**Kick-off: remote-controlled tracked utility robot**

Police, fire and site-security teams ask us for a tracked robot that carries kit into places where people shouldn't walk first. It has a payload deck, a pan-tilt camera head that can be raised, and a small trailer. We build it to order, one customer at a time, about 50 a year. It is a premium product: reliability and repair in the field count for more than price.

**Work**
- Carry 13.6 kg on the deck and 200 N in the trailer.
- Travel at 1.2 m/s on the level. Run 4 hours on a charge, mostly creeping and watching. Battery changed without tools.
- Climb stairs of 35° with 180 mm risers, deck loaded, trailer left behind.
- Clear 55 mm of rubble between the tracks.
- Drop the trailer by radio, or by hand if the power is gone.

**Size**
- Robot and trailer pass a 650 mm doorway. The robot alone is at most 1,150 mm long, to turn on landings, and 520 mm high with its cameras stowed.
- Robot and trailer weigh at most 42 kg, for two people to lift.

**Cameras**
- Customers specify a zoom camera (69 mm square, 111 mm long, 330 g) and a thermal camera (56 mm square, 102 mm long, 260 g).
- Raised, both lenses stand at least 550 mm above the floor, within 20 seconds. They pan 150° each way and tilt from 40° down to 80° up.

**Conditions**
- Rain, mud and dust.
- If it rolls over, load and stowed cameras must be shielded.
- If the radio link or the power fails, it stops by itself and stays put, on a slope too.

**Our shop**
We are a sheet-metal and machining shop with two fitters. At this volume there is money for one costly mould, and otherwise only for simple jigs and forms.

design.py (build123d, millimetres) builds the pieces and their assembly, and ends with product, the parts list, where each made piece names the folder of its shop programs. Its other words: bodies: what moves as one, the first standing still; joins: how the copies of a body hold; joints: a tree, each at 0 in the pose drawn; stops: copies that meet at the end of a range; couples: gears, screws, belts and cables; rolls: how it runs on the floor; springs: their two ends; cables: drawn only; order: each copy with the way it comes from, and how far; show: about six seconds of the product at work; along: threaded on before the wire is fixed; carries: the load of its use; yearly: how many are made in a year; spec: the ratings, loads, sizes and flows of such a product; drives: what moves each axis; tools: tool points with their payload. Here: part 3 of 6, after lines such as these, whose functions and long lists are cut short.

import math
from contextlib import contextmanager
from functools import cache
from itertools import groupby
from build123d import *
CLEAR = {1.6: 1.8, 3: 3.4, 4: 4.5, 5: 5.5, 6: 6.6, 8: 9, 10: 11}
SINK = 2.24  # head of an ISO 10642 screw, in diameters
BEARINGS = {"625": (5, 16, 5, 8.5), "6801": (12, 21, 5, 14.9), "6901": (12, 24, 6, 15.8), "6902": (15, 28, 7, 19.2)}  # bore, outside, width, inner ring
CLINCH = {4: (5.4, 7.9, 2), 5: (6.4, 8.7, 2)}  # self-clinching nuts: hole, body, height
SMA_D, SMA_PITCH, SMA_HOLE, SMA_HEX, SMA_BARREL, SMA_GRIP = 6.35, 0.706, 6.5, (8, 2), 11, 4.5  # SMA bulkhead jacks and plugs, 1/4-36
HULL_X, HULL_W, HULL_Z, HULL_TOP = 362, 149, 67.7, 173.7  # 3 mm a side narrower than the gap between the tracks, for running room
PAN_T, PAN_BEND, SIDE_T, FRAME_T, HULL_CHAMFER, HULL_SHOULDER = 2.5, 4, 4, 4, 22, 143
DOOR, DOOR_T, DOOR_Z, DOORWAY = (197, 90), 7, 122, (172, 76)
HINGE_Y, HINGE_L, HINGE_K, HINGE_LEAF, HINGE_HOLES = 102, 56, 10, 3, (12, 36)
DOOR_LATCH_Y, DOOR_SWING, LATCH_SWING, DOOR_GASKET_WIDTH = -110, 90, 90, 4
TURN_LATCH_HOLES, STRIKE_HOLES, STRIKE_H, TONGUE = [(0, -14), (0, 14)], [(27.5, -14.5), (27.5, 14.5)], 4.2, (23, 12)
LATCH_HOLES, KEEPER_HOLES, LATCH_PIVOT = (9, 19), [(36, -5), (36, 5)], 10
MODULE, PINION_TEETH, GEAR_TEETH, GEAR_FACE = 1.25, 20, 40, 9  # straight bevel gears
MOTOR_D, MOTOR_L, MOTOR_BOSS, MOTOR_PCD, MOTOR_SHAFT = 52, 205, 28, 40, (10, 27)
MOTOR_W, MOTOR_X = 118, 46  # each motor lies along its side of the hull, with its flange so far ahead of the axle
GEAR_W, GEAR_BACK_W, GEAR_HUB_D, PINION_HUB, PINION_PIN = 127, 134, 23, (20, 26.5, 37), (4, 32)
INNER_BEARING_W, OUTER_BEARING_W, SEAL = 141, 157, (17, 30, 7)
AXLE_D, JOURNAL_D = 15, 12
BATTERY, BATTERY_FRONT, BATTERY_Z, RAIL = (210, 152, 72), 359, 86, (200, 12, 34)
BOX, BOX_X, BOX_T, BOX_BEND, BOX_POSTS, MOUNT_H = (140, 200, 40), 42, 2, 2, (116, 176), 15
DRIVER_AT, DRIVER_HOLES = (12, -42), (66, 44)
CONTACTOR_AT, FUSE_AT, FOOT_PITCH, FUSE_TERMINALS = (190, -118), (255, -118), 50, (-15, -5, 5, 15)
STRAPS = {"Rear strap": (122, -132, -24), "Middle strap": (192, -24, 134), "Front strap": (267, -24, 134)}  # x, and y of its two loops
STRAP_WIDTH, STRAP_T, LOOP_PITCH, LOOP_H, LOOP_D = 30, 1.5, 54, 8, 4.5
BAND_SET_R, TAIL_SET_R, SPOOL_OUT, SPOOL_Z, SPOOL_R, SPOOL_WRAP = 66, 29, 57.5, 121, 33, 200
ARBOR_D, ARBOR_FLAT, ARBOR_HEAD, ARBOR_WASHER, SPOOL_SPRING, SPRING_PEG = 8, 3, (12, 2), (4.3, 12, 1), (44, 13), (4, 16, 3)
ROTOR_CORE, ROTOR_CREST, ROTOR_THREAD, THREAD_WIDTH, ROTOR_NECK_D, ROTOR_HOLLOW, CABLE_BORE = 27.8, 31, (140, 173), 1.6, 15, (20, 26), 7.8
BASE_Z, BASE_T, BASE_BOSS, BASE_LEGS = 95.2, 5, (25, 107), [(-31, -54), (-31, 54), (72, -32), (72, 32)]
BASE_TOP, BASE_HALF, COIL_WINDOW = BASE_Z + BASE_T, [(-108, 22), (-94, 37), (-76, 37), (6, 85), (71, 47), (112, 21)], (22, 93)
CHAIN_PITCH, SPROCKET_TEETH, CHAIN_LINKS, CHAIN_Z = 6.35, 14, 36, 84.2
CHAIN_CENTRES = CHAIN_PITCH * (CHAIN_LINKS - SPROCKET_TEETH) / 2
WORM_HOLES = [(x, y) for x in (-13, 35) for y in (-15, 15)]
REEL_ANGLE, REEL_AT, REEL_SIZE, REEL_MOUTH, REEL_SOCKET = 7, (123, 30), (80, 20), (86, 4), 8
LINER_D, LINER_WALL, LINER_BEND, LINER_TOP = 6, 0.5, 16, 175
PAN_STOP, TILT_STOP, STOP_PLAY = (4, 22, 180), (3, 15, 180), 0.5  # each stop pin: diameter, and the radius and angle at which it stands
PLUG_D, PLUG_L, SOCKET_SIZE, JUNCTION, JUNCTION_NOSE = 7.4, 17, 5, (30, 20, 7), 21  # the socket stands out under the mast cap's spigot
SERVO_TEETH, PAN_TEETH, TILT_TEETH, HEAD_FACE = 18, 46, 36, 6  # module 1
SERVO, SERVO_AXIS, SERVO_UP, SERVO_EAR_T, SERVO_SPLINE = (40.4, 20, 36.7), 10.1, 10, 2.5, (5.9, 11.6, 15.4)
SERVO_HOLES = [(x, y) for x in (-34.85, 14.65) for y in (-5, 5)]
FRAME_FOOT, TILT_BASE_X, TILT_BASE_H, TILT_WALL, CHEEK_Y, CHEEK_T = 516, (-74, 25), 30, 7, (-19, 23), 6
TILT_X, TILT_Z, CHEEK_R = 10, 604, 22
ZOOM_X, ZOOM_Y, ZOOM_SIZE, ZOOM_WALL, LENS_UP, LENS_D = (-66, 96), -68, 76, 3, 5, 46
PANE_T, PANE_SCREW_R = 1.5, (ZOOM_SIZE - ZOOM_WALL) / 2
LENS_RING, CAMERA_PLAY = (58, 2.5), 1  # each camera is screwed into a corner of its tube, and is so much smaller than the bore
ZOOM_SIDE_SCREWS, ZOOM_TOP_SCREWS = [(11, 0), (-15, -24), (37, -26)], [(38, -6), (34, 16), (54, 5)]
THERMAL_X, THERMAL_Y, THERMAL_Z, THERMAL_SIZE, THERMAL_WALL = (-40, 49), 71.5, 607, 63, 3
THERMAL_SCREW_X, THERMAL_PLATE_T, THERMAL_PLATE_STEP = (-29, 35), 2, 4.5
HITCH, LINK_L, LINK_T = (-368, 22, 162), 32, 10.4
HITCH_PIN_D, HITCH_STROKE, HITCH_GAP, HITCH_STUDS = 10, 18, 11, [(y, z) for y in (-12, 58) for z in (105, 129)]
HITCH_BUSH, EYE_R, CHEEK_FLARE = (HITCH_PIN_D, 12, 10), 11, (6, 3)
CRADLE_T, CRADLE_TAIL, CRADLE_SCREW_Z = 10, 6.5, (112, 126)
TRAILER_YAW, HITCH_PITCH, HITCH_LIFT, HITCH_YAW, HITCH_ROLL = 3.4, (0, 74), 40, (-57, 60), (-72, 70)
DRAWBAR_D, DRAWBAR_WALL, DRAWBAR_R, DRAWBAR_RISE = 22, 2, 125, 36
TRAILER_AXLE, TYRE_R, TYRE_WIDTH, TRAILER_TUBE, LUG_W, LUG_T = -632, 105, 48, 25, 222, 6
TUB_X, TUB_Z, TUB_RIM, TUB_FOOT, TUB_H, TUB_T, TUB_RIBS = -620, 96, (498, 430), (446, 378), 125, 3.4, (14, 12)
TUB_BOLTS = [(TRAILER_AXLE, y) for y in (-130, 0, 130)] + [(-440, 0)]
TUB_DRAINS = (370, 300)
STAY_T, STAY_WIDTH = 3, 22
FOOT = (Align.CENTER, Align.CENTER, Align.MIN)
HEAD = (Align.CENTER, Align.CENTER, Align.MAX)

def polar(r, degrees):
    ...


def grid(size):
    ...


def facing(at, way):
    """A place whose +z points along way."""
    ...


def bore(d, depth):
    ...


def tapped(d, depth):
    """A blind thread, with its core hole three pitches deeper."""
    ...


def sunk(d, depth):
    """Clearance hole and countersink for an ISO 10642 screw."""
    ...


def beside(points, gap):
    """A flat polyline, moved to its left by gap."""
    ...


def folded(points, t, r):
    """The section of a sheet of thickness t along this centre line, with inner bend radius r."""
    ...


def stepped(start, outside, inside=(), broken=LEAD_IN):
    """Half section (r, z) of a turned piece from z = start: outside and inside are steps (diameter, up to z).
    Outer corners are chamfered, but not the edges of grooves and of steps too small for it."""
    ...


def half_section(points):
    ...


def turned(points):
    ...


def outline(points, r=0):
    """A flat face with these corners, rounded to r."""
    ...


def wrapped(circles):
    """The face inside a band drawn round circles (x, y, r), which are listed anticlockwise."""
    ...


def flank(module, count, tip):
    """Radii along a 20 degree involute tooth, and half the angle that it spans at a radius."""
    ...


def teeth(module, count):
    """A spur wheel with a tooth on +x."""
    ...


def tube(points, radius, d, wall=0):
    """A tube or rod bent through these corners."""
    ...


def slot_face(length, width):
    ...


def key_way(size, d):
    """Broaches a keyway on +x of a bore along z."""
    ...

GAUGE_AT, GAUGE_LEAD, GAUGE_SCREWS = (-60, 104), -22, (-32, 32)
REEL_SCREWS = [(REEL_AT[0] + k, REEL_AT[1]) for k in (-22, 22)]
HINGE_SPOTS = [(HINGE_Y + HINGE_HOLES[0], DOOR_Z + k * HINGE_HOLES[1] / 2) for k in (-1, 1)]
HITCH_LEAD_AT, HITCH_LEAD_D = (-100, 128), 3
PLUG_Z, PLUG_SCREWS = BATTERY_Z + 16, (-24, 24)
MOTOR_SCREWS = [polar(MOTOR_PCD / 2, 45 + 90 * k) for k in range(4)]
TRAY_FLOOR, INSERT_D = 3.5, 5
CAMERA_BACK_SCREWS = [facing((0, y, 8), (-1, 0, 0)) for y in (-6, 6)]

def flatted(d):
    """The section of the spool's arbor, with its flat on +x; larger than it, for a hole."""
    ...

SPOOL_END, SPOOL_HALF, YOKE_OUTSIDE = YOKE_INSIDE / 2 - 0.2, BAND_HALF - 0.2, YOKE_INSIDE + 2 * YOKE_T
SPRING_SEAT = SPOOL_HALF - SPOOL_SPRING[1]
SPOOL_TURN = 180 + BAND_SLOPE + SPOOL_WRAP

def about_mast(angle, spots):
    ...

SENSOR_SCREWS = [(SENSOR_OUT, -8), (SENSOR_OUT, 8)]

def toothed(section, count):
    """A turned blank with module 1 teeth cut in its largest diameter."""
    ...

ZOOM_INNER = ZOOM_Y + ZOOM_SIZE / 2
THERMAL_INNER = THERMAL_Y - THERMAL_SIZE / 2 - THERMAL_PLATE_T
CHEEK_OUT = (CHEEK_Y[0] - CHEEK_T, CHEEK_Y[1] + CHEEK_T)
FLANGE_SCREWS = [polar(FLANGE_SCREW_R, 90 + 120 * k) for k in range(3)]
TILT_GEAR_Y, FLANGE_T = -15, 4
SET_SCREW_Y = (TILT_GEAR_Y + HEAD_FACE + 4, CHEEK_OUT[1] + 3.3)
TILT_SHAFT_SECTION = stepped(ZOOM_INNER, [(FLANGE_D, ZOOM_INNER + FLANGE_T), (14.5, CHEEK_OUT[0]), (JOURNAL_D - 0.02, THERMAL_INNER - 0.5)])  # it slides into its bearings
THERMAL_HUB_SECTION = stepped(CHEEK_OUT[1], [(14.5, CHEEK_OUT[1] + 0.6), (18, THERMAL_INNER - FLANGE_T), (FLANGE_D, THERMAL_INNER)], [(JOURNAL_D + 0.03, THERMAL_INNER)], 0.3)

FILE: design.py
TILT_GEAR_SECTION = stepped(CHEEK_OUT[0] + BEARINGS["6801"][2], [(14.5, TILT_GEAR_Y), (TILT_TEETH + 2, TILT_GEAR_Y + HEAD_FACE), (21, TILT_GEAR_Y + HEAD_FACE + 8)],
                            [(JOURNAL_D + 0.03, TILT_GEAR_Y + HEAD_FACE + 8)], 0.3)  # its nose bears on the right bearing
TILT_STOP_AT = polar(*TILT_STOP[1:])[::-1]  # the shaft's x and y are the cheek's y and x
FLAT_DEPTH = 0.6


@cache
def make_tilt_shaft():
    """Along z, which is y of the head. Two flats on +x take the set screws of the gear and the hub."""
    with BuildPart() as shaft:
        revolve(half_section(TILT_SHAFT_SECTION), Axis.Z)
        with Locations(*[(JOURNAL_D / 2 - FLAT_DEPTH, 0, y) for y in SET_SCREW_Y]):
            Box(5, JOURNAL_D, 5, align=(Align.MIN, Align.CENTER, Align.CENTER), mode=Mode.SUBTRACT)
        with Locations(*[(x, y, ZOOM_INNER + FLANGE_T) for x, y in FLANGE_SCREWS]):
            sunk(3, FLANGE_T)
        with Locations((*TILT_STOP_AT, ZOOM_INNER + FLANGE_T)):
            bore(TILT_STOP[0] - 0.02, FLANGE_T)
    return shaft.part


@cache
def make_thermal_hub():
    with BuildPart() as hub:
        revolve(half_section(THERMAL_HUB_SECTION), Axis.Z)
        with Locations(*[facing((x, y, THERMAL_INNER - FLANGE_T), (0, 0, -1)) for x, y in FLANGE_SCREWS]):
            sunk(3, FLANGE_T)
        with Locations(facing((9, 0, SET_SCREW_Y[1]), (1, 0, 0))):
            bore(3, 5)
    return hub.part


@cache
def make_tilt_gear():
    with BuildPart() as gear:
        add(toothed([(r + 0.01 * (r > TILT_TEETH / 2), z) for r, z in TILT_GEAR_SECTION], TILT_TEETH))
        with Locations(facing((10.5, 0, SET_SCREW_Y[0]), (1, 0, 0))):
            bore(5, 6)
    return gear.part


TILT_AXIS = Plane((TILT_X, 0, TILT_Z), x_dir=(0, 0, 1), z_dir=(0, 1, 0)).location  # the flats look up
ZOOM_BORE, PLATE_PLAY = ZOOM_SIZE - 2 * ZOOM_WALL, 0.4
ZOOM_ROOM = ZOOM_BORE - 2 * PLATE_PLAY
ZOOM_BACK_T, BEZEL_X, BEZEL_T = 7, 81, 5
ZOOM_SCREWS = ([facing((x, -ZOOM_SIZE / 2, z), (0, -1, 0)) for x, z in ZOOM_SIDE_SCREWS], [Pos(x, y, ZOOM_SIZE / 2) for x, y in ZOOM_TOP_SCREWS])
ZOOM_BACK_SCREWS = [facing((ZOOM_X[0] + ZOOM_BACK_T / 2, y, -ZOOM_SIZE / 2), (0, 0, -1)) for y in (-20, 20)]
BEZEL_SCREWS, PANE_SCREWS = [(-25, -25), (25, -25)], [polar(PANE_SCREW_R, 90 * k) for k in range(4)]
THERMAL_HUB_SPOTS = [(TILT_X + y, TILT_Z - THERMAL_Z + x) for x, y in FLANGE_SCREWS]
THERMAL_SCREWS = ([facing((x, -THERMAL_SIZE / 2, z), (0, -1, 0)) for x in THERMAL_SCREW_X for z in (-22, 22)]
                  + [Pos(x, y, THERMAL_SIZE / 2) for x in THERMAL_SCREW_X for y in (-16, 16)])


@cache
def make_zoom_housing():
    """Square tube along x."""
    with BuildPart() as housing:
        with BuildSketch(Plane.YZ.offset(ZOOM_X[0])):
            Rectangle(ZOOM_SIZE, ZOOM_SIZE)
            Rectangle(ZOOM_BORE, ZOOM_BORE, mode=Mode.SUBTRACT)
        extrude(amount=ZOOM_X[1] - ZOOM_X[0])
        with Locations(*ZOOM_SCREWS[0], *ZOOM_SCREWS[1], *ZOOM_BACK_SCREWS):
            sunk(3, ZOOM_WALL)
        with Locations(*[facing((TILT_X + y, ZOOM_SIZE / 2, x), (0, 1, 0)) for x, y in FLANGE_SCREWS]):
            bore(3, ZOOM_WALL)
        with Locations(*[facing((ZOOM_X[1], y, z), (1, 0, 0)) for y, z in PANE_SCREWS]):
            tapped(1.6, 5.5)
    return housing.part


@cache
def make_zoom_pane():
    """A clear guard over the mouth of the tube."""
    with BuildPart() as pane:
        with BuildSketch():
            RectangleRounded(ZOOM_SIZE, ZOOM_SIZE, 1)
            with PolarLocations(PANE_SCREW_R + ZOOM_WALL / 2, 4):
                SlotCenterToCenter(ZOOM_WALL, CLEAR[1.6], mode=Mode.SUBTRACT)
        extrude(amount=PANE_T)
    return pane.part


@cache
def make_zoom_bezel():
    with BuildPart() as bezel:
        with BuildSketch():
            RectangleRounded(ZOOM_ROOM, ZOOM_ROOM, 2)
        extrude(amount=BEZEL_T)
        with Locations((0, LENS_UP, BEZEL_T)):
            Cylinder(LENS_RING[0] / 2, LENS_RING[1], align=FOOT)
            Hole(LENS_D / 2 + 2.1, 3)
            bore(LENS_D, BEZEL_T)
        with Locations(*[(x, y, BEZEL_T) for x, y in BEZEL_SCREWS]):
            sunk(4, BEZEL_T)
    return bezel.part


GLAND_DOWN = 8


@cache
def make_zoom_back():
    with BuildPart() as back:
        with BuildSketch():
            with Locations((0, -PLATE_PLAY)):  # its screws draw it onto the tube's floor
                RectangleRounded(ZOOM_ROOM, ZOOM_ROOM, 1)
        extrude(amount=-ZOOM_BACK_T)
        with BuildSketch(Plane.XY.offset(-ZOOM_BACK_T)):
            with Locations((0, 15)):
                RectangleRounded(ZOOM_ROOM - 8, 30, 5.5)
        extrude(amount=ZOOM_BACK_T - 2, mode=Mode.SUBTRACT)
        with Locations((0, -GLAND_DOWN)):
            bore(8, ZOOM_BACK_T)
        with Locations(*[facing((s.position.Y, -ZOOM_BORE / 2, -ZOOM_BACK_T / 2), (0, -1, 0)) for s in ZOOM_BACK_SCREWS]):
            tapped(3, 7)
    return back.part


@cache
def make_thermal_housing():
    with BuildPart() as housing:
        with BuildSketch(Plane.YZ.offset(THERMAL_X[0])):
            RectangleRounded(THERMAL_SIZE, THERMAL_SIZE, 5)
            RectangleRounded(THERMAL_SIZE - 2 * THERMAL_WALL, THERMAL_SIZE - 2 * THERMAL_WALL, 5 - THERMAL_WALL, mode=Mode.SUBTRACT)
        extrude(amount=THERMAL_X[1] - THERMAL_X[0])
        with Locations(*THERMAL_SCREWS):
            bore(CLEAR[4], THERMAL_WALL)
        with Locations(*[facing((x, -THERMAL_SIZE / 2, z), (0, -1, 0)) for x, z in THERMAL_HUB_SPOTS]):
            bore(3, THERMAL_WALL)
    return housing.part


@cache
def make_thermal_plate():
    """Lies between the tube and its hub. Drawn in x and z of the tube."""
    (back, ahead), low, high = THERMAL_X, -THERMAL_SIZE / 2, THERMAL_SIZE / 2 - THERMAL_PLATE_STEP
    with BuildPart() as plate:
        with BuildSketch():
            add(outline([(back, low), (ahead - 5, low), (ahead, low + 5), (ahead, high), (back, high)], 1.5))
        extrude(amount=THERMAL_PLATE_T)
        for d, spots in ((4, [(at.position.X, at.position.Z) for at in THERMAL_SCREWS[:4]]), (3, THERMAL_HUB_SPOTS)):
            with Locations(*[(x, z, THERMAL_PLATE_T) for x, z in spots]):
                bore(CLEAR[d], THERMAL_PLATE_T)
    return plate.part


# ======== Hitch and trailer. The trailer's pieces are drawn from the floor under the coupler's pin.

HITCH_PLATE_T, HITCH_CHEEKS, HITCH_PLATE_TOP, HITCH_R = 6, (10, 18), 140, 15
HITCH_FACE = -HULL_X - HITCH_PLATE_T
CRADLE_SCREWS = [facing((HITCH_FACE, HITCH[1], z), (-1, 0, 0)) for z in CRADLE_SCREW_Z]

@cache
def make_hitch_bracket():
    x, y, z = HITCH
    low, high, face = HITCH_STUDS[0], HITCH_STUDS[-1], HITCH_FACE
    with BuildSketch(Plane.XZ) as profile:
        add(wrapped([(x, z, HITCH_R), (face + 2, low[1] - 7, 2), (-HULL_X - 2, low[1] - 7, 2)]))
        with Locations((-HULL_X, low[1] - 9)):
            Rectangle(HITCH_PLATE_T, 4, align=(Align.MAX, Align.MIN))
        with Locations((-HULL_X, HULL_SHOULDER + 1)):  # it clears the hull's shoulder
            add(outline([(0, -70), (40, -70), (40, 48), (0, 0)], 6.2), mode=Mode.SUBTRACT)
    with BuildPart() as bracket:
        extrude(Pos(0, low[0] - 8) * profile.sketch, amount=high[0] - low[0] + 16, dir=(0, 1, 0))
        for start in (y - HITCH_GAP / 2 - HITCH_CHEEKS[0] - 40, y + HITCH_GAP / 2 + HITCH_CHEEKS[1]):
            with Locations((face, start, HITCH_PLATE_TOP)):
                Box(60, 40, 200, align=(Align.MAX, Align.MIN, Align.CENTER), mode=Mode.SUBTRACT)
                Box(60, 40, 60, align=(Align.CENTER, Align.MIN, Align.MIN), mode=Mode.SUBTRACT)
        with Locations((face, y, z)):
            Box(60, HITCH_GAP, 200, align=(Align.MAX, Align.CENTER, Align.CENTER), mode=Mode.SUBTRACT)
        with BuildSketch(Plane.YZ.offset(face)):
            with Locations((y, HITCH_PLATE_TOP + 24)):
                SlotOverall(60, HITCH_GAP, 90)
        extrude(amount=30, mode=Mode.SUBTRACT)
        with BuildSketch(Plane.XY.offset(z)):  # the cheeks flare, to lead the eye in
            run, rise = CHEEK_FLARE
            with Locations((x - HITCH_R, y)):
                Polygon((0, -HITCH_GAP / 2 - rise), (run, -HITCH_GAP / 2), (run, HITCH_GAP / 2), (0, HITCH_GAP / 2 + rise), align=None)
        extrude(amount=40, both=True, mode=Mode.SUBTRACT)
        with Locations(*CRADLE_SCREWS):
            bore(4, HITCH_PLATE_T)
        with Locations(facing((x, y - HITCH_GAP / 2, z), (0, 1, 0))):
            bore(16, HITCH_CHEEKS[0])
        with Locations(facing((x, y + HITCH_GAP / 2, z), (0, -1, 0))):
            bore(HITCH_BUSH[1], HITCH_CHEEKS[1])
        with Locations(*[facing((face, *p), (-1, 0, 0)) for p in HITCH_STUDS]):
            bore(CLEAR[5], HITCH_PLATE_T)
    return bracket.part


@cache
def make_hitch_cradle():
    """Lies between the cheeks. The eye slides up its ramp, and comes to rest in line with the pin."""
    x, y, z = HITCH
    seat, back, foot = EYE_R + 0.2, HITCH_FACE - CRADLE_TAIL, CRADLE_SCREW_Z[0] - 7
    crest, toe = (x - 3, z - seat), (x - 14, z - 20)
    with BuildPart() as cradle:
        with BuildSketch(Plane.XZ.offset(-y)):
            with Locations((x, z)):
                Circle(HITCH_R)
                Polygon((0, 0), polar(30, 20), (-30, 30), (-30, -30), (0, -30), align=None, mode=Mode.SUBTRACT)
            Polygon((x, z - seat), crest, toe, (toe[0], toe[1] - 3), (back, toe[1] - 9), (back, foot), (HITCH_FACE, foot), (HITCH_FACE, HITCH_PLATE_TOP), (x + 6, z - seat - 2), align=None)
            with Locations((x, z)):
                Circle(seat, mode=Mode.SUBTRACT)
        extrude(amount=CRADLE_T / 2, both=True)
        with Locations(*[at * Pos(0, 0, CRADLE_TAIL) for at in CRADLE_SCREWS]):
            bore(CLEAR[4], CRADLE_TAIL)
    return cradle.part


YAW_PIN_D = 6


@cache
def make_hitch_eye():
    """Along x from the hitch pin, which runs along y. The coupler's pin crosses its far end."""
    with BuildPart() as eye:
        with BuildSketch(Plane.XZ) as link:
            Circle(EYE_R)
            Rectangle(LINK_L + 7, LINK_T, align=(Align.MIN, Align.CENTER))
            fillet([v for v in link.vertices() if 5 < v.X < 10.5], 5.2)
            Circle(HITCH_BUSH[1] / 2, mode=Mode.SUBTRACT)
        extrude(amount=LINK_T / 2, both=True)
        with Locations((LINK_L, 0, LINK_T / 2)):
            bore(YAW_PIN_D + 0.1, LINK_T)
    return eye.part


COUPLER_D, COUPLER_BACK, FORK_END, BUSH_END, BUSH_SCREW_Z = 26, 18, 9.5, 50, 34
TUBE_START = COUPLER_BACK + 1.6
COUPLER_SECTION = [(0, -12), (9, -12), (COUPLER_D / 2, -7),
                   *stepped(-7, [(COUPLER_D, COUPLER_BACK), (JOURNAL_D - 0.05, BUSH_SCREW_Z - 5), (11, BUSH_SCREW_Z + 5), (JOURNAL_D - 0.05, BUSH_END + 0.1)])[3:]]
BUSH_SECTION = stepped(COUPLER_BACK + 0.1, [(DRAWBAR_D, TUBE_START), (DRAWBAR_D - 2 * DRAWBAR_WALL - 0.1, BUSH_END)], [(JOURNAL_D, BUSH_END)], 0.3)
BUSH_SCREWS = [facing((*polar(DRAWBAR_D / 2, 90 * k), BUSH_SCREW_Z), polar(1, 90 * k)) for k in range(4)]
LINK_SLOPE = math.degrees(math.atan(math.tan(math.radians(DRAWBAR_RISE)) / math.cos(math.radians(TRAILER_YAW))))
LINK = Pos(*HITCH) * Rot(0, LINK_SLOPE, 0) * Rot(0, 0, 180)
FORK_AT = (LINK * Pos(LINK_L, 0, 0)).position
DRAWBAR_SLOPE = Pos(0, 0, FORK_AT.Z) * Rot(0, DRAWBAR_RISE - 90, 0)  # on the coupler's pin, with +z along the tube
RACK_Z = TUB_Z - STAY_T
DRAWBAR_Z = RACK_Z - DRAWBAR_D / 2
DRAWBAR_LINE = [*[(DRAWBAR_SLOPE * Pos(0, 0, z)).position for z in (TUBE_START, 183)], (-311.7, 0, DRAWBAR_Z), (TRAILER_AXLE + TRAILER_TUBE / 2, 0, DRAWBAR_Z)]


@cache
def make_hitch_coupler():
    """A fork on the eye, with its pin along x. Its stem swivels in the drawbar's bush, so the trailer can roll."""
    with BuildPart() as coupler:
        revolve(half_section(COUPLER_SECTION), Axis.Z)
        with Locations((0, 0, FORK_END)):
            Box(LINK_T + 0.2, COUPLER_D, 40, align=HEAD, mode=Mode.SUBTRACT)
        with Locations(facing((COUPLER_D, 0, 0), (1, 0, 0))):
            bore(YAW_PIN_D - 0.02, 2 * COUPLER_D)
        with Locations((0, 0, BUSH_END + 0.1)):
            tapped(5, 11)
    return coupler.part


@cache
def make_drawbar_bush():
    with BuildPart() as bush:
        revolve(half_section(BUSH_SECTION), Axis.Z)
        with Locations(*BUSH_SCREWS):
            bore(3, 6)
    return bush.part


@cache
def make_drawbar():
    with BuildPart() as bar:
        add(tube(DRAWBAR_LINE, DRAWBAR_R, DRAWBAR_D, DRAWBAR_WALL))
        with Locations(*[DRAWBAR_SLOPE * at for at in BUSH_SCREWS]):
            bore(CLEAR[3], DRAWBAR_WALL + 1)
        with Locations((*TUB_BOLTS[-1], RACK_Z)):
            bore(CLEAR[6], DRAWBAR_D)
    return bar.part


@cache
def make_trailer_axle():
    with BuildPart() as bar:
        Box(TRAILER_TUBE, 2 * LUG_W, TRAILER_TUBE)
        Box(TRAILER_TUBE - 4, 2 * LUG_W, TRAILER_TUBE - 4, mode=Mode.SUBTRACT)
        with Locations(*[(0, y, TRAILER_TUBE / 2) for _, y in TUB_BOLTS[:-1]]):
            bore(CLEAR[6], TRAILER_TUBE)
            bore(10.2, 2)  # for the crush sleeves
    return bar.part


@cache
def make_trailer_stay():
    """A triangle under the tub, from the drawbar to both sides of the axle. When a wheel snags, it takes the moment off their weld."""
    right, _, left, apex = TUB_BOLTS
    corners = [right, apex, left]
    with BuildPart() as stay:
        with BuildSketch():
            add(wrapped([(x, y, STAY_WIDTH / 2) for x, y in corners]))
            add(outline(beside([*corners, right, apex], STAY_WIDTH / 2)[1:-1], STAY_WIDTH / 2), mode=Mode.SUBTRACT)
        extrude(amount=STAY_T)
        with Locations(*[(x, y, STAY_T) for x, y in TUB_BOLTS]):
            bore(CLEAR[6], STAY_T)
    return stay.part


@cache
def make_axle_lug():
    """Origin on the wheel's axis."""
    with BuildPart() as lug:
        with BuildSketch():
            with Locations((0, (RACK_Z - TRAILER_TUBE - 4 - TYRE_R + 16) / 2)):
                RectangleRounded(TRAILER_TUBE + 8, TYRE_R + 16 - RACK_Z + TRAILER_TUBE + 4, 6)
            Circle(5.1, mode=Mode.SUBTRACT)
        extrude(amount=LUG_T)
    return lug.part


TUB_FLARE, TUB_LIP, RIB_DEPTH, RIB_FLANK = 10, 4.5, 2.5, 6


def tub_wire(flare, z, less, depth):
    """An outline of the tub, with ribs of this depth: its foot widened by flare, then moved in by less."""
    a, b, corner, points = TUB_FOOT[0] / 2 + flare - less, TUB_FOOT[1] / 2 + flare - less, 16 - less, []
    for turn, (out, half, full, count) in enumerate([(b, a, TUB_FOOT[0], TUB_RIBS[0]), (a, b, TUB_FOOT[1], TUB_RIBS[1])] * 2):
        pitch, side = (full - 50) / count, [(corner / 2 - half, 0.134 * corner - out), (corner - half, -out)]
        for k in range(count):
            middle = pitch * (k - (count - 1) / 2)
            side += [(middle + way * (pitch / 4 + step * RIB_FLANK / 2 + 0.2 * less), depth * (step < 0) - out) for way, step in ((-1, 1), (-1, -1), (1, -1), (1, 1))]
        points += about_mast(90 * turn, [*side, *[(-x, y) for x, y in side[1::-1]]])
    return Wire.make_polygon([(x, y, z) for x, y in points])


def tub_body(wall):
    """All that the tub's outer face (wall = 0) or inner face holds, up to its rim. The ribs run out in a ledge under the rim."""
    levels = [(-9, 0, 0.33, 1, RIB_DEPTH), (-3.5, 3, 0.77, 0.77, RIB_DEPTH), (0, 9, 1, 0.3, RIB_DEPTH), (TUB_FLARE - 1, 108, 1, 0.35, RIB_DEPTH),
              (TUB_FLARE + 3.5, 115, 1, 0.35, 0.2), (TUB_FLARE + 4, TUB_H, 1, 0, 0.2)]  # flare, height, how the wall moves it in and up, rib depth
    return Solid.make_loft([tub_wire(flare + (1 - inward) * wall, z + up * wall, wall, depth) for flare, z, inward, up, depth in levels], ruled=True)


def tub_rim(down):
    """What lies under the rim's top, or under a face so far below it. The lip slopes at 45 degrees and is trimmed upright"""
    with BuildPart() as rim:
        for drop in (0, 4 * TUB_LIP):
            with BuildSketch(Plane.XY.offset(TUB_H - down - drop)):
                Rectangle(*[size + 2 * (drop - TUB_LIP - 0.41 * down) for size in TUB_RIM])
        loft(ruled=True)
    return rim.part


@cache
def make_tub():
    with BuildPart() as tub:
        add(tub_rim(0))
        add(tub_rim(TUB_T - 0.3), mode=Mode.SUBTRACT)  # the rim is drawn thinner
        Box(*TUB_RIM, TUB_H, align=FOOT, mode=Mode.INTERSECT)
        add(tub_body(0))
        add(tub_body(TUB_T), mode=Mode.SUBTRACT)
        with Locations(*[(x, y, TUB_T) for x, y in grid(TUB_DRAINS)]):
            bore(8, TUB_T)
        with Locations(*[(x - TUB_X, y, TUB_T) for x, y in TUB_BOLTS]):
            bore(CLEAR[6], TUB_T)
    return tub.part


# ======== Standard parts

def socket(across, depth, z):
    with BuildSketch(Plane.XY.offset(z)) as sketch:
        RegularPolygon(across / 2, 6, major_radius=False)
    extrude(sketch.sketch, amount=-depth, mode=Mode.SUBTRACT)


def shank(d, length):
    return [(0, -length), (d / 2 - 0.1 * d, -length), (d / 2, 0.1 * d - length)]


@cache
def make_cap_screw(d, length):
    head, key = {1.6: (3, 1.5), 3: (5.5, 2.5), 4: (7, 3), 5: (8.5, 4), 6: (10, 5), 10: (16, 8)}[d]
    with BuildPart() as screw:
        revolve(half_section([*shank(d, length), (d / 2, 0), (head / 2, 0), (head / 2, 0.9 * d), (head / 2 - 0.1 * d, d), (0, d)]), Axis.Z)
        socket(key, 0.55 * d, d)
    return screw.part


@cache
def make_button_screw(d, length):
    head, key = {3: (5.7, 2), 4: (7.6, 2.5), 5: (9.5, 3), 6: (10.5, 4)}[d]
    high = 0.55 * d
    with BuildPart() as screw:
        with BuildSketch(Plane.XZ):
            with BuildLine():
                Polyline((0.62 * key, high), (0, high), *shank(d, length), (d / 2, 0), (head / 2, 0), (head / 2, 0.15 * high))
                ThreePointArc((head / 2, 0.15 * high), (0.39 * head, 0.66 * high), (0.62 * key, high))
            make_face()
        revolve(axis=Axis.Z)
        socket(key, 0.6 * high, high)
    return screw.part


@cache
def make_sunk_screw(d, length):
    with BuildPart() as screw:
        revolve(half_section([*shank(d, length), (d / 2, (1 - SINK) * d / 2), (SINK * d / 2, 0), (0, 0)]), Axis.Z)
        socket({3: 2, 4: 2.5, 5: 3}[d], 0.4 * d, 0)
    return screw.part


@cache
def make_hex_screw(d, length):
    across, high = {5: (8, 3.5)}[d]
    with BuildPart() as screw:
        revolve(half_section([*shank(d, length), (d / 2, 0), (0, 0)]), Axis.Z)
        with BuildSketch():
            RegularPolygon(across / 2, 6, major_radius=False)
        extrude(amount=high)
    return screw.part


@cache
def make_set_screw(d, length):
    with BuildPart() as screw:
        revolve(half_section([*shank(d, length), (d / 2, 0), (0, 0)]), Axis.Z)
        socket(d / 2, 0.45 * d, 0)
    return screw.part


@cache
def make_tapping_screw():
    with BuildPart() as screw:
        revolve(half_section([(0, -13), (0.3, -13), (1.45, -10.7), (1.45, 0), (2.75, 0), (2.75, 1.4), (1.8, 2.4), (0, 2.4)]), Axis.Z)
        with Locations((0, 0, 2.4)), PolarLocations(0, 2, angular_range=180):
            Box(3, 0.7, 2, mode=Mode.SUBTRACT)
    return screw.part


@cache
def make_lock_nut(d):
    across, body, high = {3: (5.5, 2.4, 4), 4: (7, 3.2, 5), 5: (8, 4.7, 6.2), 6: (10, 5.2, 7), 10: (16, 8.4, 11.4)}[d]
    with BuildPart() as nut:
        with BuildSketch():
            RegularPolygon(across / 2, 6, major_radius=False)
        extrude(amount=body)
        with Locations((0, 0, body)):
            Cone(0.47 * across, 0.4 * across, high - body, align=FOOT)
        Hole(d / 2)
    return nut.part


@cache
def make_hexagon(d, across, length):
    """A thin nut or a standoff."""
    with BuildPart() as nut:
        with BuildSketch():
            RegularPolygon(across / 2, 6, major_radius=False)
            Circle(d / 2, mode=Mode.SUBTRACT)
        extrude(amount=length)
    return nut.part


@cache
def make_ring(inside, outside, length):
    """A washer or a spacer."""
    return turned(stepped(0, [(outside, length)], [(inside, length)], 0))


@cache
def make_pin(d, length):
    return turned(stepped(0, [(d, length)]))


@cache
def make_inner_ring(name):
    d, _, width, ring = BEARINGS[name]
    return make_ring(d, ring, width)


@cache
def make_outer_ring(name):
    """With its balls and its two recessed seals."""
    _, outside, width, ring = BEARINGS[name]
    lip = outside - 0.3 * (outside - ring)
    return turned(stepped(0, [(outside, width)], [(lip, 0.3), (ring + 0.1, width - 0.3), (lip, width)], 0))


@cache
def make_key(size, length):
    with BuildPart() as key:
        extrude(slot_face(length, size), amount=size)
    return key.part


@cache
def make_circlip(groove, lug):
    with BuildPart() as clip:
        with BuildSketch():
            with Locations((0, 0.4)):
                Circle(groove / 2 + 1.7)
            with Locations((0, -groove / 2 - lug / 2 + 1)):
                RectangleRounded(10, lug + 2, 1)
            Circle(groove / 2, mode=Mode.SUBTRACT)
            Rectangle(3, groove, align=(Align.CENTER, Align.MAX), mode=Mode.SUBTRACT)
            with Locations(*[(k * 3.2, -groove / 2 - lug / 2) for k in (-1, 1)]):
                Circle(0.8, mode=Mode.SUBTRACT)
        extrude(amount=1)
    return clip.part


@cache
def make_shaft_seal():
    r, out, w = SEAL[0] / 2, SEAL[1] / 2, SEAL[2]
    return turned([(out - 0.4, 0), (out, 0.7), (out, w - 0.7), (out - 0.4, w), (out - 1.7, w), (out - 1.7, 2), (r + 2, 2), (r + 2.6, w - 0.5), (r + 1.6, w - 0.5), (r, 5), (r + 1.4, 2), (r, 0.5), (r + 1.5, 0)])


LARGE_GROMMET, SMALL_GROMMET = (12, 20), (HITCH_LEAD_D, 10)  # the bore, and the lip that is pushed through the panel


@cache
def make_grommet(hole, panel, way, lip):
    return turned(stepped(-panel - 1.5, [(lip, -panel), (hole, 0), (hole + 4, 1.5)], [(way, 1.5)], 0))


@cache
def make_clinch_nut(d):
    hole, body, high = CLINCH[d]
    return turned(stepped(-0.9, [(hole, 0), (body, high)], [(d, high)], 0))


@cache
def make_insert():
    return turned(stepped(-4, [(INSERT_D, 0)], [(4, 0)], 0))


@cache
def make_drain_valve():
    return turned(stepped(-PAN_T - 2, [(12, -PAN_T), (8, 0), (9.5, 0.8)], [(0, -PAN_T - 1), (5, 0.8)], 0))


# ======== Bought units, to their outer sizes

@cache
def make_drive_motor():
    """Gearhead, motor, brake and encoder. Its flange lies on z = 0."""
    with BuildPart() as motor:
        revolve(half_section(stepped(-MOTOR_L, [(44, 55 - MOTOR_L), (MOTOR_D - 1, -54), (MOTOR_D, 0), (MOTOR_BOSS, 3)], [(0, -12), (MOTOR_SHAFT[0] + 0.1, 3)])), Axis.Z)
        with Locations(*MOTOR_SCREWS):
            bore(4, 9)
    return motor.part


@cache
def make_drive_motor_shaft():
    with BuildPart() as shaft:
        revolve(half_section(stepped(-11.9, [MOTOR_SHAFT])), Axis.Z)
        with Locations(facing((0, 0, MOTOR_X - PINION_PIN[1]), (1, 0, 0))):
            Hole(PINION_PIN[0] / 2, MOTOR_SHAFT[0])
    return shaft.part


def bevel_wheel(count, mate, face, back):
    """Its apex lies on the origin, and a tooth on +x. `face`: the height of its front; `back`: its corners (r, z) behind the teeth."""
    cone, reach = math.atan2(count, mate), MODULE * math.hypot(count, mate) / 2
    heel = Plane(Vector(math.sin(cone), 0, math.cos(cone)) * reach, x_dir=(math.cos(cone), 0, -math.sin(cone)), z_dir=(math.sin(cone), 0, math.cos(cone)))
    virtual, toe = count / math.cos(cone), 1 - GEAR_FACE / reach
    corner = lambda share, up: tuple(heel.from_local_coords((up * MODULE, 0, 0)) * share)[::2]
    radii, half = flank(MODULE, virtual, 1.1 * MODULE)

    def gap(share):
        left, right = ([heel.from_local_coords(Vector(polar(r, way * (180 / virtual - half(r)))) - Vector(MODULE * virtual / 2, 0)) * share for r in radii] for way in (-1, 1))
        return Wire([Edge.make_spline(left), Edge.make_line(left[-1], right[-1]), Edge.make_spline(right[::-1]), Edge.make_line(right[0], left[0])])

    with BuildPart() as wheel:
        revolve(half_section([(0, face), (corner(toe, -2)[0], face), corner(toe, 1), corner(1, 1), corner(1, -2), *back, (0, back[-1][1])]), Axis.Z)
        cut = Solid.make_loft([gap(toe - 0.1), gap(1.03)], ruled=True)
        add([Rot(0, 0, 360 * (k + 0.5) / count) * cut for k in range(count)], mode=Mode.SUBTRACT)
    return wheel.part


@cache
def make_drive_pinion():
    d, shoulder_z, end = PINION_HUB
    with BuildPart() as pinion:
        add(bevel_wheel(PINION_TEETH, GEAR_TEETH, 17.7, [(d / 2, shoulder_z), (d / 2, end)]))
        Hole(MOTOR_SHAFT[0] / 2 + 0.01, 200)
        with Locations(facing((0, 0, PINION_PIN[1]), (1, 0, 0))):
            Hole(PINION_PIN[0] / 2, d)
    return pinion.part


@cache
def make_drive_gear():
    back, end = GEAR_BACK_W - MOTOR_W, INNER_BEARING_W - MOTOR_W
    with BuildPart() as gear:
        with Locations((0, 0, MOTOR_W)):
            add(bevel_wheel(GEAR_TEETH, PINION_TEETH, GEAR_W - MOTOR_W, [(22, back), (GEAR_HUB_D / 2, back), (GEAR_HUB_D / 2, end)]))
        Hole(AXLE_D / 2 + 0.01, 200)
        key_way(5, AXLE_D)
    return gear.part


@cache
def make_mast_motor():
    """Worm gearbox with its face on z = 0; the motor lies toward +x."""
    with BuildPart() as motor:
        with BuildSketch():
            with Locations((11, 0)):
                RectangleRounded(58, 40, 4)
        extrude(amount=33)
        with Locations(facing((40, 0, 17), (1, 0, 0))):
            Cylinder(15.75, 52, align=FOOT)
        Cylinder(6.5, 1, align=HEAD)
        with Locations(facing((0, 0, -1), (0, 0, -1))):
            bore(8.1, 10)
        with Locations(*[facing((x, y, 0), (0, 0, -1)) for x, y in WORM_HOLES]):
            bore(4, 6)
    return motor.part


@cache
def make_mast_motor_shaft():
    with BuildPart() as shaft:
        revolve(half_section(stepped(CHAIN_Z - 2 - BASE_TOP, [(8, 8.9)])), Axis.Z)
        with Locations((3, 0, -6)):
            Box(2, 8, 14, align=(Align.MIN, Align.CENTER, Align.MAX), mode=Mode.SUBTRACT)
    return shaft.part


SPROCKET_R = CHAIN_PITCH / 2 / math.sin(math.pi / SPROCKET_TEETH)
SPROCKET_SCREW_Z = 7.3


@cache
def make_sprocket(d):
    """04C; the middle of its teeth lies on z = 0."""
    hub = BASE_Z - CHAIN_Z
    with BuildPart() as sprocket:
        with BuildSketch():
            Circle(SPROCKET_R + 1.3)
            with PolarLocations(SPROCKET_R + 2, SPROCKET_TEETH, 90):
                SlotCenterToCenter(4, 3.9, mode=Mode.SUBTRACT)
        extrude(amount=1.4, both=True)
        revolve(half_section(stepped(0, [(21, hub - 0.6), (14.5, hub - 0.5 * (d < JOURNAL_D))], broken=0)), Axis.Z)
        Hole(d / 2)
        with Locations(facing((10.5, 0, SPROCKET_SCREW_Z), (1, 0, 0))):
            bore(4, 10.5 - d / 2 + 1)
    return sprocket.part


@cache
def make_chain():
    run, wrap = round(CHAIN_CENTRES / CHAIN_PITCH), SPROCKET_TEETH // 2
    half = [Vector(k * CHAIN_PITCH, -SPROCKET_R) for k in range(run)] + [Vector(CHAIN_CENTRES, 0) + Vector(polar(SPROCKET_R, 180 * k / wrap - 90)) for k in range(wrap)]
    pins = half + [Vector(CHAIN_CENTRES, 0) - p for p in half]
    links = [Location((p + q) / 2, (0, 0, math.degrees(math.atan2(q.Y - p.Y, q.X - p.X)))) for p, q in zip(pins, pins[1:] + pins[:1])]
    with BuildPart() as chain:
        with Locations(*pins):
            Cylinder(1.65, 7.4)
        for places, z in ((links[::2], 2), (links[1::2], 2.9)):
            with BuildSketch(Plane.XY.offset(z), Plane.XY.offset(-z)):
                with Locations(*places):
                    SlotCenterToCenter(CHAIN_PITCH, 5.8)
            extrude(amount=0.38, both=True)
    return chain.part


@cache
def make_spool_spring():
    """A spiral spring in its case. Its hub sits on the flat of the arbor, and fills the room to the yoke."""
    (d, width), (peg_d, peg_r, peg_l) = SPOOL_SPRING, SPRING_PEG
    with BuildPart() as spring:
        revolve(half_section(stepped(SPRING_SEAT, [(d, SPRING_SEAT + width), (ARBOR_D + 4, SPOOL_END)])), Axis.Z)
        with Locations((*polar(peg_r, SPOOL_TURN + 180), SPRING_SEAT)):
            Cylinder(peg_d / 2, peg_l, align=HEAD)
        extrude(flatted(ARBOR_D + 0.1), amount=SPOOL_END, mode=Mode.SUBTRACT)
    return spring.part


SENSOR_H = 26


@cache
def make_mast_sensor():
    """Its face, on -x, looks at the coil of band C. At full height the last turn is bare, and shows its window."""
    with BuildPart() as sensor:
        Box(10, 24, 2, align=FOOT)
        Box(10, 8, SENSOR_H, align=FOOT)
        with Locations(facing((-5, 0, SPOOL_Z - BASE_TOP), (-1, 0, 0))):
            Cylinder(3.5, 2, align=FOOT)
        with Locations(*[(0, y, 2) for _, y in SENSOR_SCREWS]):
            bore(CLEAR[3], 2)
    return sensor.part


@cache
def make_servo():
    """The ears' underside lies on z = 0, the output on the z axis."""
    middle = (SERVO_AXIS - SERVO[0] / 2, 0)
    with BuildPart() as servo:
        with BuildSketch(Plane.XY.offset(SERVO_UP)):
            with Locations(middle):
                RectangleRounded(*SERVO[:2], 1.5)
        extrude(amount=-SERVO[2])
        with BuildSketch():
            with Locations(middle):
                RectangleRounded(54.5, SERVO[1], 1.6)
            with Locations(*SERVO_HOLES):
                Circle(CLEAR[3] / 2, mode=Mode.SUBTRACT)
        extrude(amount=SERVO_EAR_T)
        Cylinder(6.5, SERVO_SPLINE[1], align=FOOT)
        with Locations((0, 0, SERVO_SPLINE[1])):
            bore(SERVO_SPLINE[0] + 0.1, 4)
    return servo.part


SPLINE_GRIP = 3.3


def spline(play):
    """The 25T spline of hobby servos."""
    return outline([polar(SERVO_SPLINE[0] / 2 + play - 0.3 * (k % 2), 360 * k / 50) for k in range(50)])


@cache
def make_servo_output():
    _, low, top = SERVO_SPLINE
    with BuildPart() as output:
        extrude(Pos(0, 0, top) * spline(0), amount=low - 3.9 - top)
        with Locations((0, 0, top)):
            bore(3, 5)
    return output.part


@cache
def make_servo_pinion():
    with BuildPart() as pinion:
        extrude(teeth(1, SERVO_TEETH), amount=HEAD_FACE, dir=(0, 0, 1))
        Hole(CLEAR[3] / 2, HEAD_FACE)
        extrude(spline(0.02), amount=SPLINE_GRIP, mode=Mode.SUBTRACT)
    return pinion.part


@cache
def make_cable_reel():
    """Drawn from the floor under the mast. Its spring draws the head's cable in as the mast comes down; the liner is bonded into its mouth."""
    mouth, height = REEL_MOUTH
    with BuildPart() as reel:
        with Locations(REEL_AT):
            Cylinder(REEL_SIZE[0] / 2, REEL_SIZE[1], align=FOOT)
        with Locations((mouth, 0)):
            Box(REEL_AT[0] - mouth, LINER_D + 4, 2 * height + 1, align=(Align.MIN, Align.CENTER, Align.MIN))
        with Locations(facing((mouth, 0, height), (-1, 0, 0))):
            bore(LINER_D + 0.1, REEL_SOCKET)
        with Locations(*[facing((x, y, 0), (0, 0, -1)) for x, y in REEL_SCREWS]):
            bore(4, 8)
    return reel.part


ZOOM_CAMERA_BACK, SPLITTER_X, SPLITTER_Y, SPLITTER_Z = -30, (-44, -30), 3, 537
SPLITTER_SOCKET = facing(((SPLITTER_X[1] - SPLITTER_X[0]) / 2, -SPLITTER_Y, SPLITTER_Z - FRAME_FOOT - TILT_WALL), (1, 0, 0))
JUNCTION_SOCKET = facing((0, 0, -JUNCTION_NOSE), (0, 0, -1))


@cache
def make_cable_splitter():
    with BuildPart() as splitter:
        with BuildSketch():
            RectangleRounded(SPLITTER_X[1] - SPLITTER_X[0], 20, 2)
        extrude(amount=19)
        with Locations(SPLITTER_SOCKET):
            bore(SOCKET_SIZE, SOCKET_SIZE + 1)
    return splitter.part


@cache
def make_head_junction():
    """Lies on the mast cap, with its socket down the cap's bore."""
    with BuildPart() as junction:
        with BuildSketch():
            RectangleRounded(*JUNCTION[:2], 2)
        extrude(amount=JUNCTION[2])
        Cylinder(CABLE_BORE / 2 - 0.05, JUNCTION_NOSE, align=HEAD)
        with Locations(JUNCTION_SOCKET):
            bore(SOCKET_SIZE, SOCKET_SIZE + 1)
    return junction.part


@cache
def make_head_plug():
    """It passes the bores of the rotor, the mast cap and the pan spindle."""
    return turned(stepped(-SOCKET_SIZE, [(SOCKET_SIZE, 0), (PLUG_D, PLUG_L - 5), (5.5, PLUG_L)]))


@cache
def make_cable_bush():
    """Slit, to go over the cable behind its plug."""
    with BuildPart() as bush:
        revolve(half_section(stepped(-20, [(CABLE_BORE, 0), (10, 1)], [(4.2, 1)], 0.3)), Axis.Z)
        Box(6, 0.6, 44, align=(Align.MIN, Align.CENTER, Align.CENTER), mode=Mode.SUBTRACT)
    return bush.part


def camera_body(back, length, tube_bore):
    """A camera's case, along x, in the upper right corner of its tube; its back is chamfered to lead it in."""
    with BuildPart() as case:
        with BuildSketch(Plane.YZ.offset(back)):
            with Locations((-CAMERA_PLAY / 2, CAMERA_PLAY / 2)):
                RectangleRounded(tube_bore - CAMERA_PLAY, tube_bore - CAMERA_PLAY, 4)
        extrude(amount=length)
        chamfer(case.edges().group_by(Axis.X)[0], 1)
    return case.part


@cache
def make_zoom_camera():
    """Block camera in its cradle, along x."""
    with BuildPart() as camera:
        add(camera_body(ZOOM_CAMERA_BACK, BEZEL_X - ZOOM_CAMERA_BACK, ZOOM_BORE))
        with Locations((TILT_X, ZOOM_BORE / 2, 0)):
            Box(50, 8, 50, mode=Mode.SUBTRACT)
        with Locations(facing((BEZEL_X, 0, LENS_UP), (1, 0, 0))):
            Cone(9, LENS_D / 2 - 2, 8, align=HEAD, mode=Mode.SUBTRACT)
        with Locations(*ZOOM_SCREWS[0], *ZOOM_SCREWS[1]):
            bore(3, 10)
        with Locations(*[facing((BEZEL_X, y, z), (1, 0, 0)) for y, z in BEZEL_SCREWS]):
            bore(4, 8)
    return camera.part


THERMAL_BACK = THERMAL_X[0] + 2


@cache
def make_thermal_camera():
    room = THERMAL_SIZE - 2 * THERMAL_WALL
    with BuildPart() as camera:
        add(camera_body(THERMAL_BACK, 79, room))
        with Locations((TILT_X, -room / 2, 0)):
            Box(40, 6, 40, mode=Mode.SUBTRACT)
        with BuildSketch(Plane.YZ.offset(THERMAL_BACK + 79)) as front_plate:
            Rectangle(47, 47)
            chamfer(front_plate.vertices(), 8)
        extrude(amount=12)
        with Locations(facing((THERMAL_BACK + 91, 0, 0), (1, 0, 0))):
            add(turned(stepped(0, [(38, 4), (30, 11)], [(0, 8), (21, 11)], 0.8)))
            with PolarLocations(22, 4, 45):
                Cylinder(2, 1.5, align=FOOT)
        with Locations(*THERMAL_SCREWS):
            bore(4, 10)
        with Locations(facing((THERMAL_BACK, 0, -GLAND_DOWN), (-1, 0, 0))):
            bore(8, 9)
    return camera.part


@cache
def make_gland():
    with BuildPart() as gland:
        revolve(half_section(stepped(-8, [(8, 0), (11, 12), (8, 17)], [(5, 17)])), Axis.Z)
        with BuildSketch():
            RegularPolygon(6, 6, major_radius=False)
            Circle(2.5, mode=Mode.SUBTRACT)
        extrude(amount=3)
    return gland.part


@cache
def make_drive_camera():
    """Its back lies on x = 0."""
    with BuildPart() as camera:
        with Locations((5, 0, -4)):
            Box(10, 20, 36)
        with Locations(*[facing((10, 0, z), (1, 0, 0)) for z in (4, -13)]):  # lens and lamp
            add(turned(stepped(0, [(14, 7)], [(0, 5), (9, 7)], 0.6)))
        with Locations(*CAMERA_BACK_SCREWS):
            bore(3, 6)
    return camera.part


def hinge_leaf(way, knuckles):
    """The pin runs along y, over the origin."""
    with BuildPart() as leaf:
        with Locations((way * 12.2, 0)):
            Box(13.6, HINGE_L, HINGE_LEAF, align=FOOT)
        for k in knuckles:
            with Locations((0, (k - 2) * HINGE_L / 5, HINGE_K / 2)):
                Cylinder(HINGE_K / 2, HINGE_L / 5 - 0.2, rotation=(90, 0, 0))
                with Locations((way * 3, 0, -HINGE_K / 2)):
                    Box(6, HINGE_L / 5 - 0.2, HINGE_LEAF, align=FOOT)
        with Locations((0, 0, HINGE_K / 2)):
            Cylinder(2 + 0.04 * (way < 0), HINGE_L - 0.2, rotation=(90, 0, 0), mode=Mode.ADD if way > 0 else Mode.SUBTRACT)
        with Locations(*[(way * HINGE_HOLES[0], z - DOOR_Z, HINGE_LEAF) for _, z in HINGE_SPOTS]):
            bore(CLEAR[4], HINGE_LEAF)
    return leaf.part


@cache
def make_fixed_leaf():
    return hinge_leaf(1, (0, 2, 4))


@cache
def make_moving_leaf():
    return hinge_leaf(-1, (1, 3))


@cache
def make_latch_base():
    with BuildPart() as base:
        with Locations((10, 0)):
            Box(30, 18, 1.5, align=FOOT)
        with BuildSketch(Plane.XZ.offset(7.5), Plane.XZ.offset(-9)):
            add(wrapped([(0, LATCH_PIVOT, 3.8), (-4.5, 0.6, 0.5), (8, 0.6, 0.5)]))
        extrude(amount=1.5)
        with Locations((0, 0, LATCH_PIVOT)):
            Cylinder(1.5, 23, rotation=(90, 0, 0))
        with Locations(*[(k, 0, 1.5) for k in LATCH_HOLES]):
            bore(CLEAR[3], 1.5)
    return base.part


@cache
def make_latch_lever():
    with BuildPart() as lever:
        extrude(Plane.XZ * folded([(-3, 15.25), (43, 15.25), (54, 10.5)], 1.5, 2), amount=11, both=True)
        with BuildSketch(Plane.XY.offset(14)):
            with Locations((sum(LATCH_HOLES) / 2, 0)):
                SlotCenterToCenter(LATCH_HOLES[1] - LATCH_HOLES[0], 6.5)
        extrude(amount=3, mode=Mode.SUBTRACT)
        with Locations((43.8, 0, 14.6)):  # the hook
            Box(1.5, 14, 8, align=HEAD)
        with BuildSketch(Plane.XZ.offset(9.2), Plane.XZ.offset(-11)):
            add(wrapped([(0, LATCH_PIVOT, 4.6), (28, 14, 1), (0, 14, 1)]))
            with Locations((0, LATCH_PIVOT)):
                Circle(1.55, mode=Mode.SUBTRACT)
        extrude(amount=1.8)
    return lever.part


@cache
def make_latch_keeper():
    with BuildPart() as keeper:
        with Locations((37.3, 0)):
            Box(11, 18, 1.5, align=FOOT)
        with Locations((41.8, 0)):
            Box(2, 18, 14.5, align=FOOT)
        with Locations(*[(x, y, 1.5) for x, y in KEEPER_HOLES]):
            bore(CLEAR[3], 1.5)
    return keeper.part


@cache
def make_turn_latch_base():
    with BuildPart() as base:
        with BuildSketch():
            RectangleRounded(18, 36, 2)
        extrude(amount=1.5)
        revolve(half_section(stepped(0, [(12, STRIKE_H), (6, STRIKE_H + 3.1), (10, STRIKE_H + 4.6)], broken=0)), Axis.Z)
        with Locations(*[(x, y, 1.5) for x, y in TURN_LATCH_HOLES]):
            bore(CLEAR[3], 1.5)
    return base.part


@cache
def make_turn_latch_lever():
    """Its tongue, on +x, lies over the door."""
    reach, width = TONGUE
    with BuildPart() as lever:
        with BuildSketch(Plane.XY.offset(STRIKE_H)):
            with Locations(((reach - 32) / 2, 0)):
                SlotOverall(reach + 32, width)
            Circle(3.05, mode=Mode.SUBTRACT)
        extrude(amount=3)
        with BuildSketch(Plane.XY.offset(STRIKE_H)):  # the grip
            with Locations((-20, 0)):
                SlotOverall(23, 5)
        extrude(amount=13)
    return lever.part


@cache
def make_latch_strike():
    """The tongue runs up its 8.5 degree wedge onto a flat and against a lip: about 30 N on the grip press the door onto its gasket and its pad."""
    near, lip = -DOOR_LATCH_Y - DOOR[0] / 2 + 2, -TONGUE[1] / 2 - 0.1
    with BuildPart() as strike:
        with Locations((near, 0)):
            Box(18.5, 40, 1.5, align=(Align.MIN, Align.CENTER, Align.MIN))
        with BuildSketch(Plane.YZ.offset(near)):
            Polygon((20, 1.5), (2, STRIKE_H), (lip, STRIKE_H), (lip, STRIKE_H + 3), (lip - 2, STRIKE_H + 3), (lip - 2, 1.5), align=None)
        extrude(amount=TONGUE[0] - near)
        with Locations(*[(x, y, 1.5) for x, y in STRIKE_HOLES]):
            bore(CLEAR[3], 1.5)
    return strike.part

@cache
def make_footman_loop():
    with BuildPart() as loop:
        add(tube([(-22.5, 0, 1.5), (-19, 0, LOOP_H), (19, 0, LOOP_H), (22.5, 0, 1.5)], 4, LOOP_D))
        with Locations(*[(k * LOOP_PITCH / 2, 0) for k in (-1, 1)]):
            Cylinder(6.2, 3.2, align=FOOT)
            with Locations((0, 0, 3.2)):
                sunk(4, 3.2)
                Cylinder(SINK * 2, 6, align=FOOT, mode=Mode.SUBTRACT)
        split(bisect_by=Plane.XY)
    return loop.part


def strap(name, hump, tail, buckle):
    """Webbing that is looped round two footman loops, with a cam buckle and a free tail. hump, tail and buckle: (y, height above the deck)."""
    _, a, b = STRAPS[name]
    r = LOOP_D / 2 + STRAP_T / 2 + 0.1
    turn = lambda y, way: [(y + way * 12, LOOP_H - r), (y - way * (r + 0.1), LOOP_H - r), (y - way * (r + 0.1), LOOP_H + r + 0.1), (y + way * 8, LOOP_H + r + 0.1)]
    with BuildPart() as webbing:
        for line, bend in ((turn(a, 1) + hump + turn(b, -1)[::-1], LOOP_D / 2), (tail, 14)):
            extrude(Plane.YZ * folded(line, STRAP_T, bend), amount=STRAP_WIDTH / 2 - 0.1 * (line is tail), both=True)
        with Locations((0, *buckle)):
            Box(STRAP_WIDTH + 3, 18, 5)
    return webbing.part


@cache
def make_rear_strap():
    return strap("Rear strap", [(-116, 26), (-100, 30), (-84, 24), (-62, 22), (-44, 19)], [(-88, 25), (-68, 36), (-42, 34), (-18, 24)], (-86, 25))


@cache
def make_middle_strap():
    return strap("Middle strap", [(0, 13), (30, 5), (62, 4), (92, 12), (112, 13)], [(92, 12), (112, 17), (128, 36), (143, 44)], (96, 13))


@cache
def make_front_strap():
    return strap("Front strap", [(0, 9), (30, 15), (62, 13), (90, 12), (112, 13)], [(84, 13), (98, 22), (110, 42), (132, 40), (143, 24)], (86, 13))


@cache
def make_wire_eye():
    """Crimped on the end of a keeper wire, which leaves along +y."""
    with BuildPart() as eye:
        with BuildSketch():
            Circle(4.5)
            Rectangle(5, 9, align=(Align.CENTER, Align.MIN))
            Circle(2.15, mode=Mode.SUBTRACT)
        extrude(amount=1)
        with Locations(facing((0, 7, 2.6), (0, 1, 0))):
            Cylinder(2.6, 13, align=FOOT)
    return eye.part


def sma_jack(start, collar):
    """Half section of an SMA jack whose tip lies on z = 0; `collar`: the steps behind its thread."""
    return stepped(start, [*collar, (SMA_D, 0)], [(0, -2), (4.6, 0)], 0)


def sma_plug(outside):
    """Half section of what screws onto such a jack."""
    return stepped(-SMA_GRIP, outside, [(SMA_D, 0), (0, outside[-1][1])], 0)


JACK_TAIL = SMA_BARREL + 9


@cache
def make_aerial_jack():
    """Its sealed flange bears on the inside of the hull; its lead is crimped into its tail"""
    with BuildPart() as jack:
        revolve(half_section(sma_jack(-JACK_TAIL, [(4.5, -SMA_BARREL)])), Axis.Z)
        with BuildSketch(Plane.XY.offset(-SMA_BARREL)):
            RegularPolygon(SMA_HEX[0] / 2, 6, major_radius=False)
        extrude(amount=-SMA_HEX[1])
    return jack.part


ELBOW_OUT, ELBOW_UP = 15.5, 22
ELBOW_TIP = facing((0, ELBOW_UP, ELBOW_OUT), (0, 1, 0))


@cache
def make_aerial_elbow():
    with BuildPart() as elbow:
        revolve(half_section(sma_plug([(8.5, 4), (6, ELBOW_OUT)])), Axis.Z)
        with Locations((0, 0, ELBOW_OUT)):
            Box(7, 7, 7)
        with Locations(ELBOW_TIP):
            add(turned(sma_jack(-ELBOW_UP, [(5.5, -14), (8, -7)])))
    return elbow.part


def aerial(stem, way, steps, ball=0):
    """An SMA plug, a stem, and from its knuckle a whip of (radius, length) steps."""
    with BuildPart() as whip:
        revolve(half_section(sma_plug([(10, 2), (9, stem)])), Axis.Z)
        with Locations((0, 0, stem)):
            Sphere(5.5)
        with Locations(facing((0, 0, stem), way)):
            add(turned([(0, 0), *steps, (0, steps[-1][1])]))
            if ball:
                with Locations((0, 0, steps[-1][1])):
                    Sphere(ball)
    return whip.part


@cache
def make_whip_aerial():
    return aerial(19, (-1, 0, 1), [(4.4, 0), (4.4, 8), (6, 30), (6, 85), (3.6, 130), (3.2, 190), (2, 193)])


@cache
def make_stub_aerial():
    return aerial(9, (0.5, 0, 0.87), [(4.2, 0), (4.2, 26), (3.4, 30), (3.2, 58), (2, 60)])


@cache
def make_ball_aerial():
    return aerial(6, (-0.56, -0.72, 0.41), [(2.5, 0), (2.5, 30.5)], 10)


@cache
def make_front_aerial():
    return turned([(0, 0), (SMA_D / 2, 0), (SMA_D / 2, -SMA_GRIP), (4.5, -SMA_GRIP), (4.5, 2), (5.5, 6), (5.5, 30), (3, 68), (2.4, 150), (1.5, 152), (0, 152)])


@cache
def make_main_switch():
    return turned(stepped(-16, [(10, -10), (12, 0), (16, 11), (13, 15)]))


@cache
def make_charge_jack():
    return turned(stepped(-13, [(6.5, -8), (8, 0), (16, 4), (12, 6)], [(0, -3), (5.6, 6)]))


@cache
def make_breather():
    return turned(stepped(-4, [(8, 0), (16, 11)], broken=0.3))


@cache
def make_gauge():
    with BuildPart() as gauge:
        with BuildSketch():
            RectangleRounded(16, 74, 3)
        extrude(amount=4)
        with Locations((0, 0, 4)):
            with GridLocations(0, 6, 1, 8):
                Box(7, 4, 1)
            with Locations(*[(0, y) for y in GAUGE_SCREWS]):
                bore(CLEAR[3], 4)
        with Locations((0, GAUGE_LEAD)):  # a moulded sleeve takes its lead through the wall
            Cylinder(3, PAN_T + 3, align=HEAD)
    return gauge.part


@cache
def make_cable_clip():
    with BuildPart() as clip:
        with BuildSketch(Plane.YZ):
            with Locations((-15, 7)):
                Circle(7)
            with Locations((-4, 1)):
                Rectangle(22, 2)
            with Locations((-15, 7)):
                Circle(6, mode=Mode.SUBTRACT)
        extrude(amount=6, both=True)
        Hole(CLEAR[5] / 2, 3)
    return clip.part


@cache
def make_battery():
    """Its front lies on x = 0 and its foot on z = 0."""
    with BuildPart() as battery:
        Box(*BATTERY, align=(Align.MAX, Align.CENTER, Align.MIN))
        fillet(battery.edges().filter_by(Axis.X), 2)
        with Locations((-BATTERY[0] / 2, 0, 6)):
            Box(BATTERY[0], BATTERY[1] + 9, 8)
        with Locations((-BATTERY[0], 0, PLUG_Z - BATTERY_Z)):
            Box(24, 30.4, 12.4, mode=Mode.SUBTRACT)
        chamfer(battery.faces().sort_by(Axis.X)[0].inner_wires()[0].edges(), 1.5)
        with BuildSketch(Plane.XZ):  # the fingers hook up behind the grip's lip
            Polygon((0, 34), (0, 54), (-4, 54), (-4, 66), (-20, 66), (-20, 34), align=None)
        extrude(amount=35, both=True, mode=Mode.SUBTRACT)
    return battery.part


@cache
def make_battery_plug():
    """Its flange lies on x = 0. Its tapered nose floats in the flange, and finds the battery's socket."""
    with BuildPart() as plug:
        Box(3, 58, 18, align=(Align.MAX, Align.CENTER, Align.CENTER))
        with Locations((7.5, 0)):
            Box(35, 30, 12)
        chamfer(plug.edges().group_by(Axis.X)[-1], 2)
        with Locations(*[facing((0, y, 0), (1, 0, 0)) for y in PLUG_SCREWS]):
            bore(CLEAR[3], 3)
    return plug.part


def footed(size, terminals):
    with BuildPart() as unit:
        Box(FOOT_PITCH + 12, size[1], 8, align=FOOT)
        Box(*size, align=FOOT)
        fillet(unit.edges().filter_by(Axis.Z), 2)
        with Locations(*[(x, 0, size[2]) for x in terminals]):
            Cylinder(3, 8, align=FOOT)
        with Locations(*[(k * FOOT_PITCH / 2, 0, 8) for k in (-1, 1)]):
            bore(4, 8)
    return unit.part


@cache
def make_contactor():
    return footed((38, 34, 44), (-10, 10))


@cache
def make_fuse_holder():
    """Its terminals: behind the 40 A, the 10 A and the 5 A fuse, and from the battery."""
    return footed((40, 22, 22), FUSE_TERMINALS)


@cache
def make_rubber_mount():
    return turned(stepped(0, [(15, MOUNT_H), (4, MOUNT_H + 10)], [(4, 6), (0, MOUNT_H + 10)], 0))


@cache
def make_motor_driver():
    with BuildPart() as driver:
        Box(74, 52, 6, align=FOOT)
        with Locations((0, 0, 6)):
            with GridLocations(0, 5, 1, 7):  # heat sink
                Box(40, 1.5, 12, align=FOOT)
            with Locations((-30, 0), (30, 0)):  # terminal blocks
                Box(10, 30, 11, align=FOOT)
            with Locations(*grid(DRIVER_HOLES)):
                bore(3, 6)
    return driver.part


@cache
def make_radio(length, width, height):
    with BuildPart() as radio:
        Box(length, width, height, align=FOOT)
        fillet(radio.edges().filter_by(Axis.Z), 2)
        with Locations(facing((-length / 2, 0, height / 2), (-1, 0, 0))):
            Cylinder(3, 6, align=FOOT)
    return radio.part


SOLENOID_D, SOLENOID_L, KNOB_Z, RING_NUT = 32, 84, -18, (7, 5, 2)  # the nut's thickness, and the width and depth of its slots
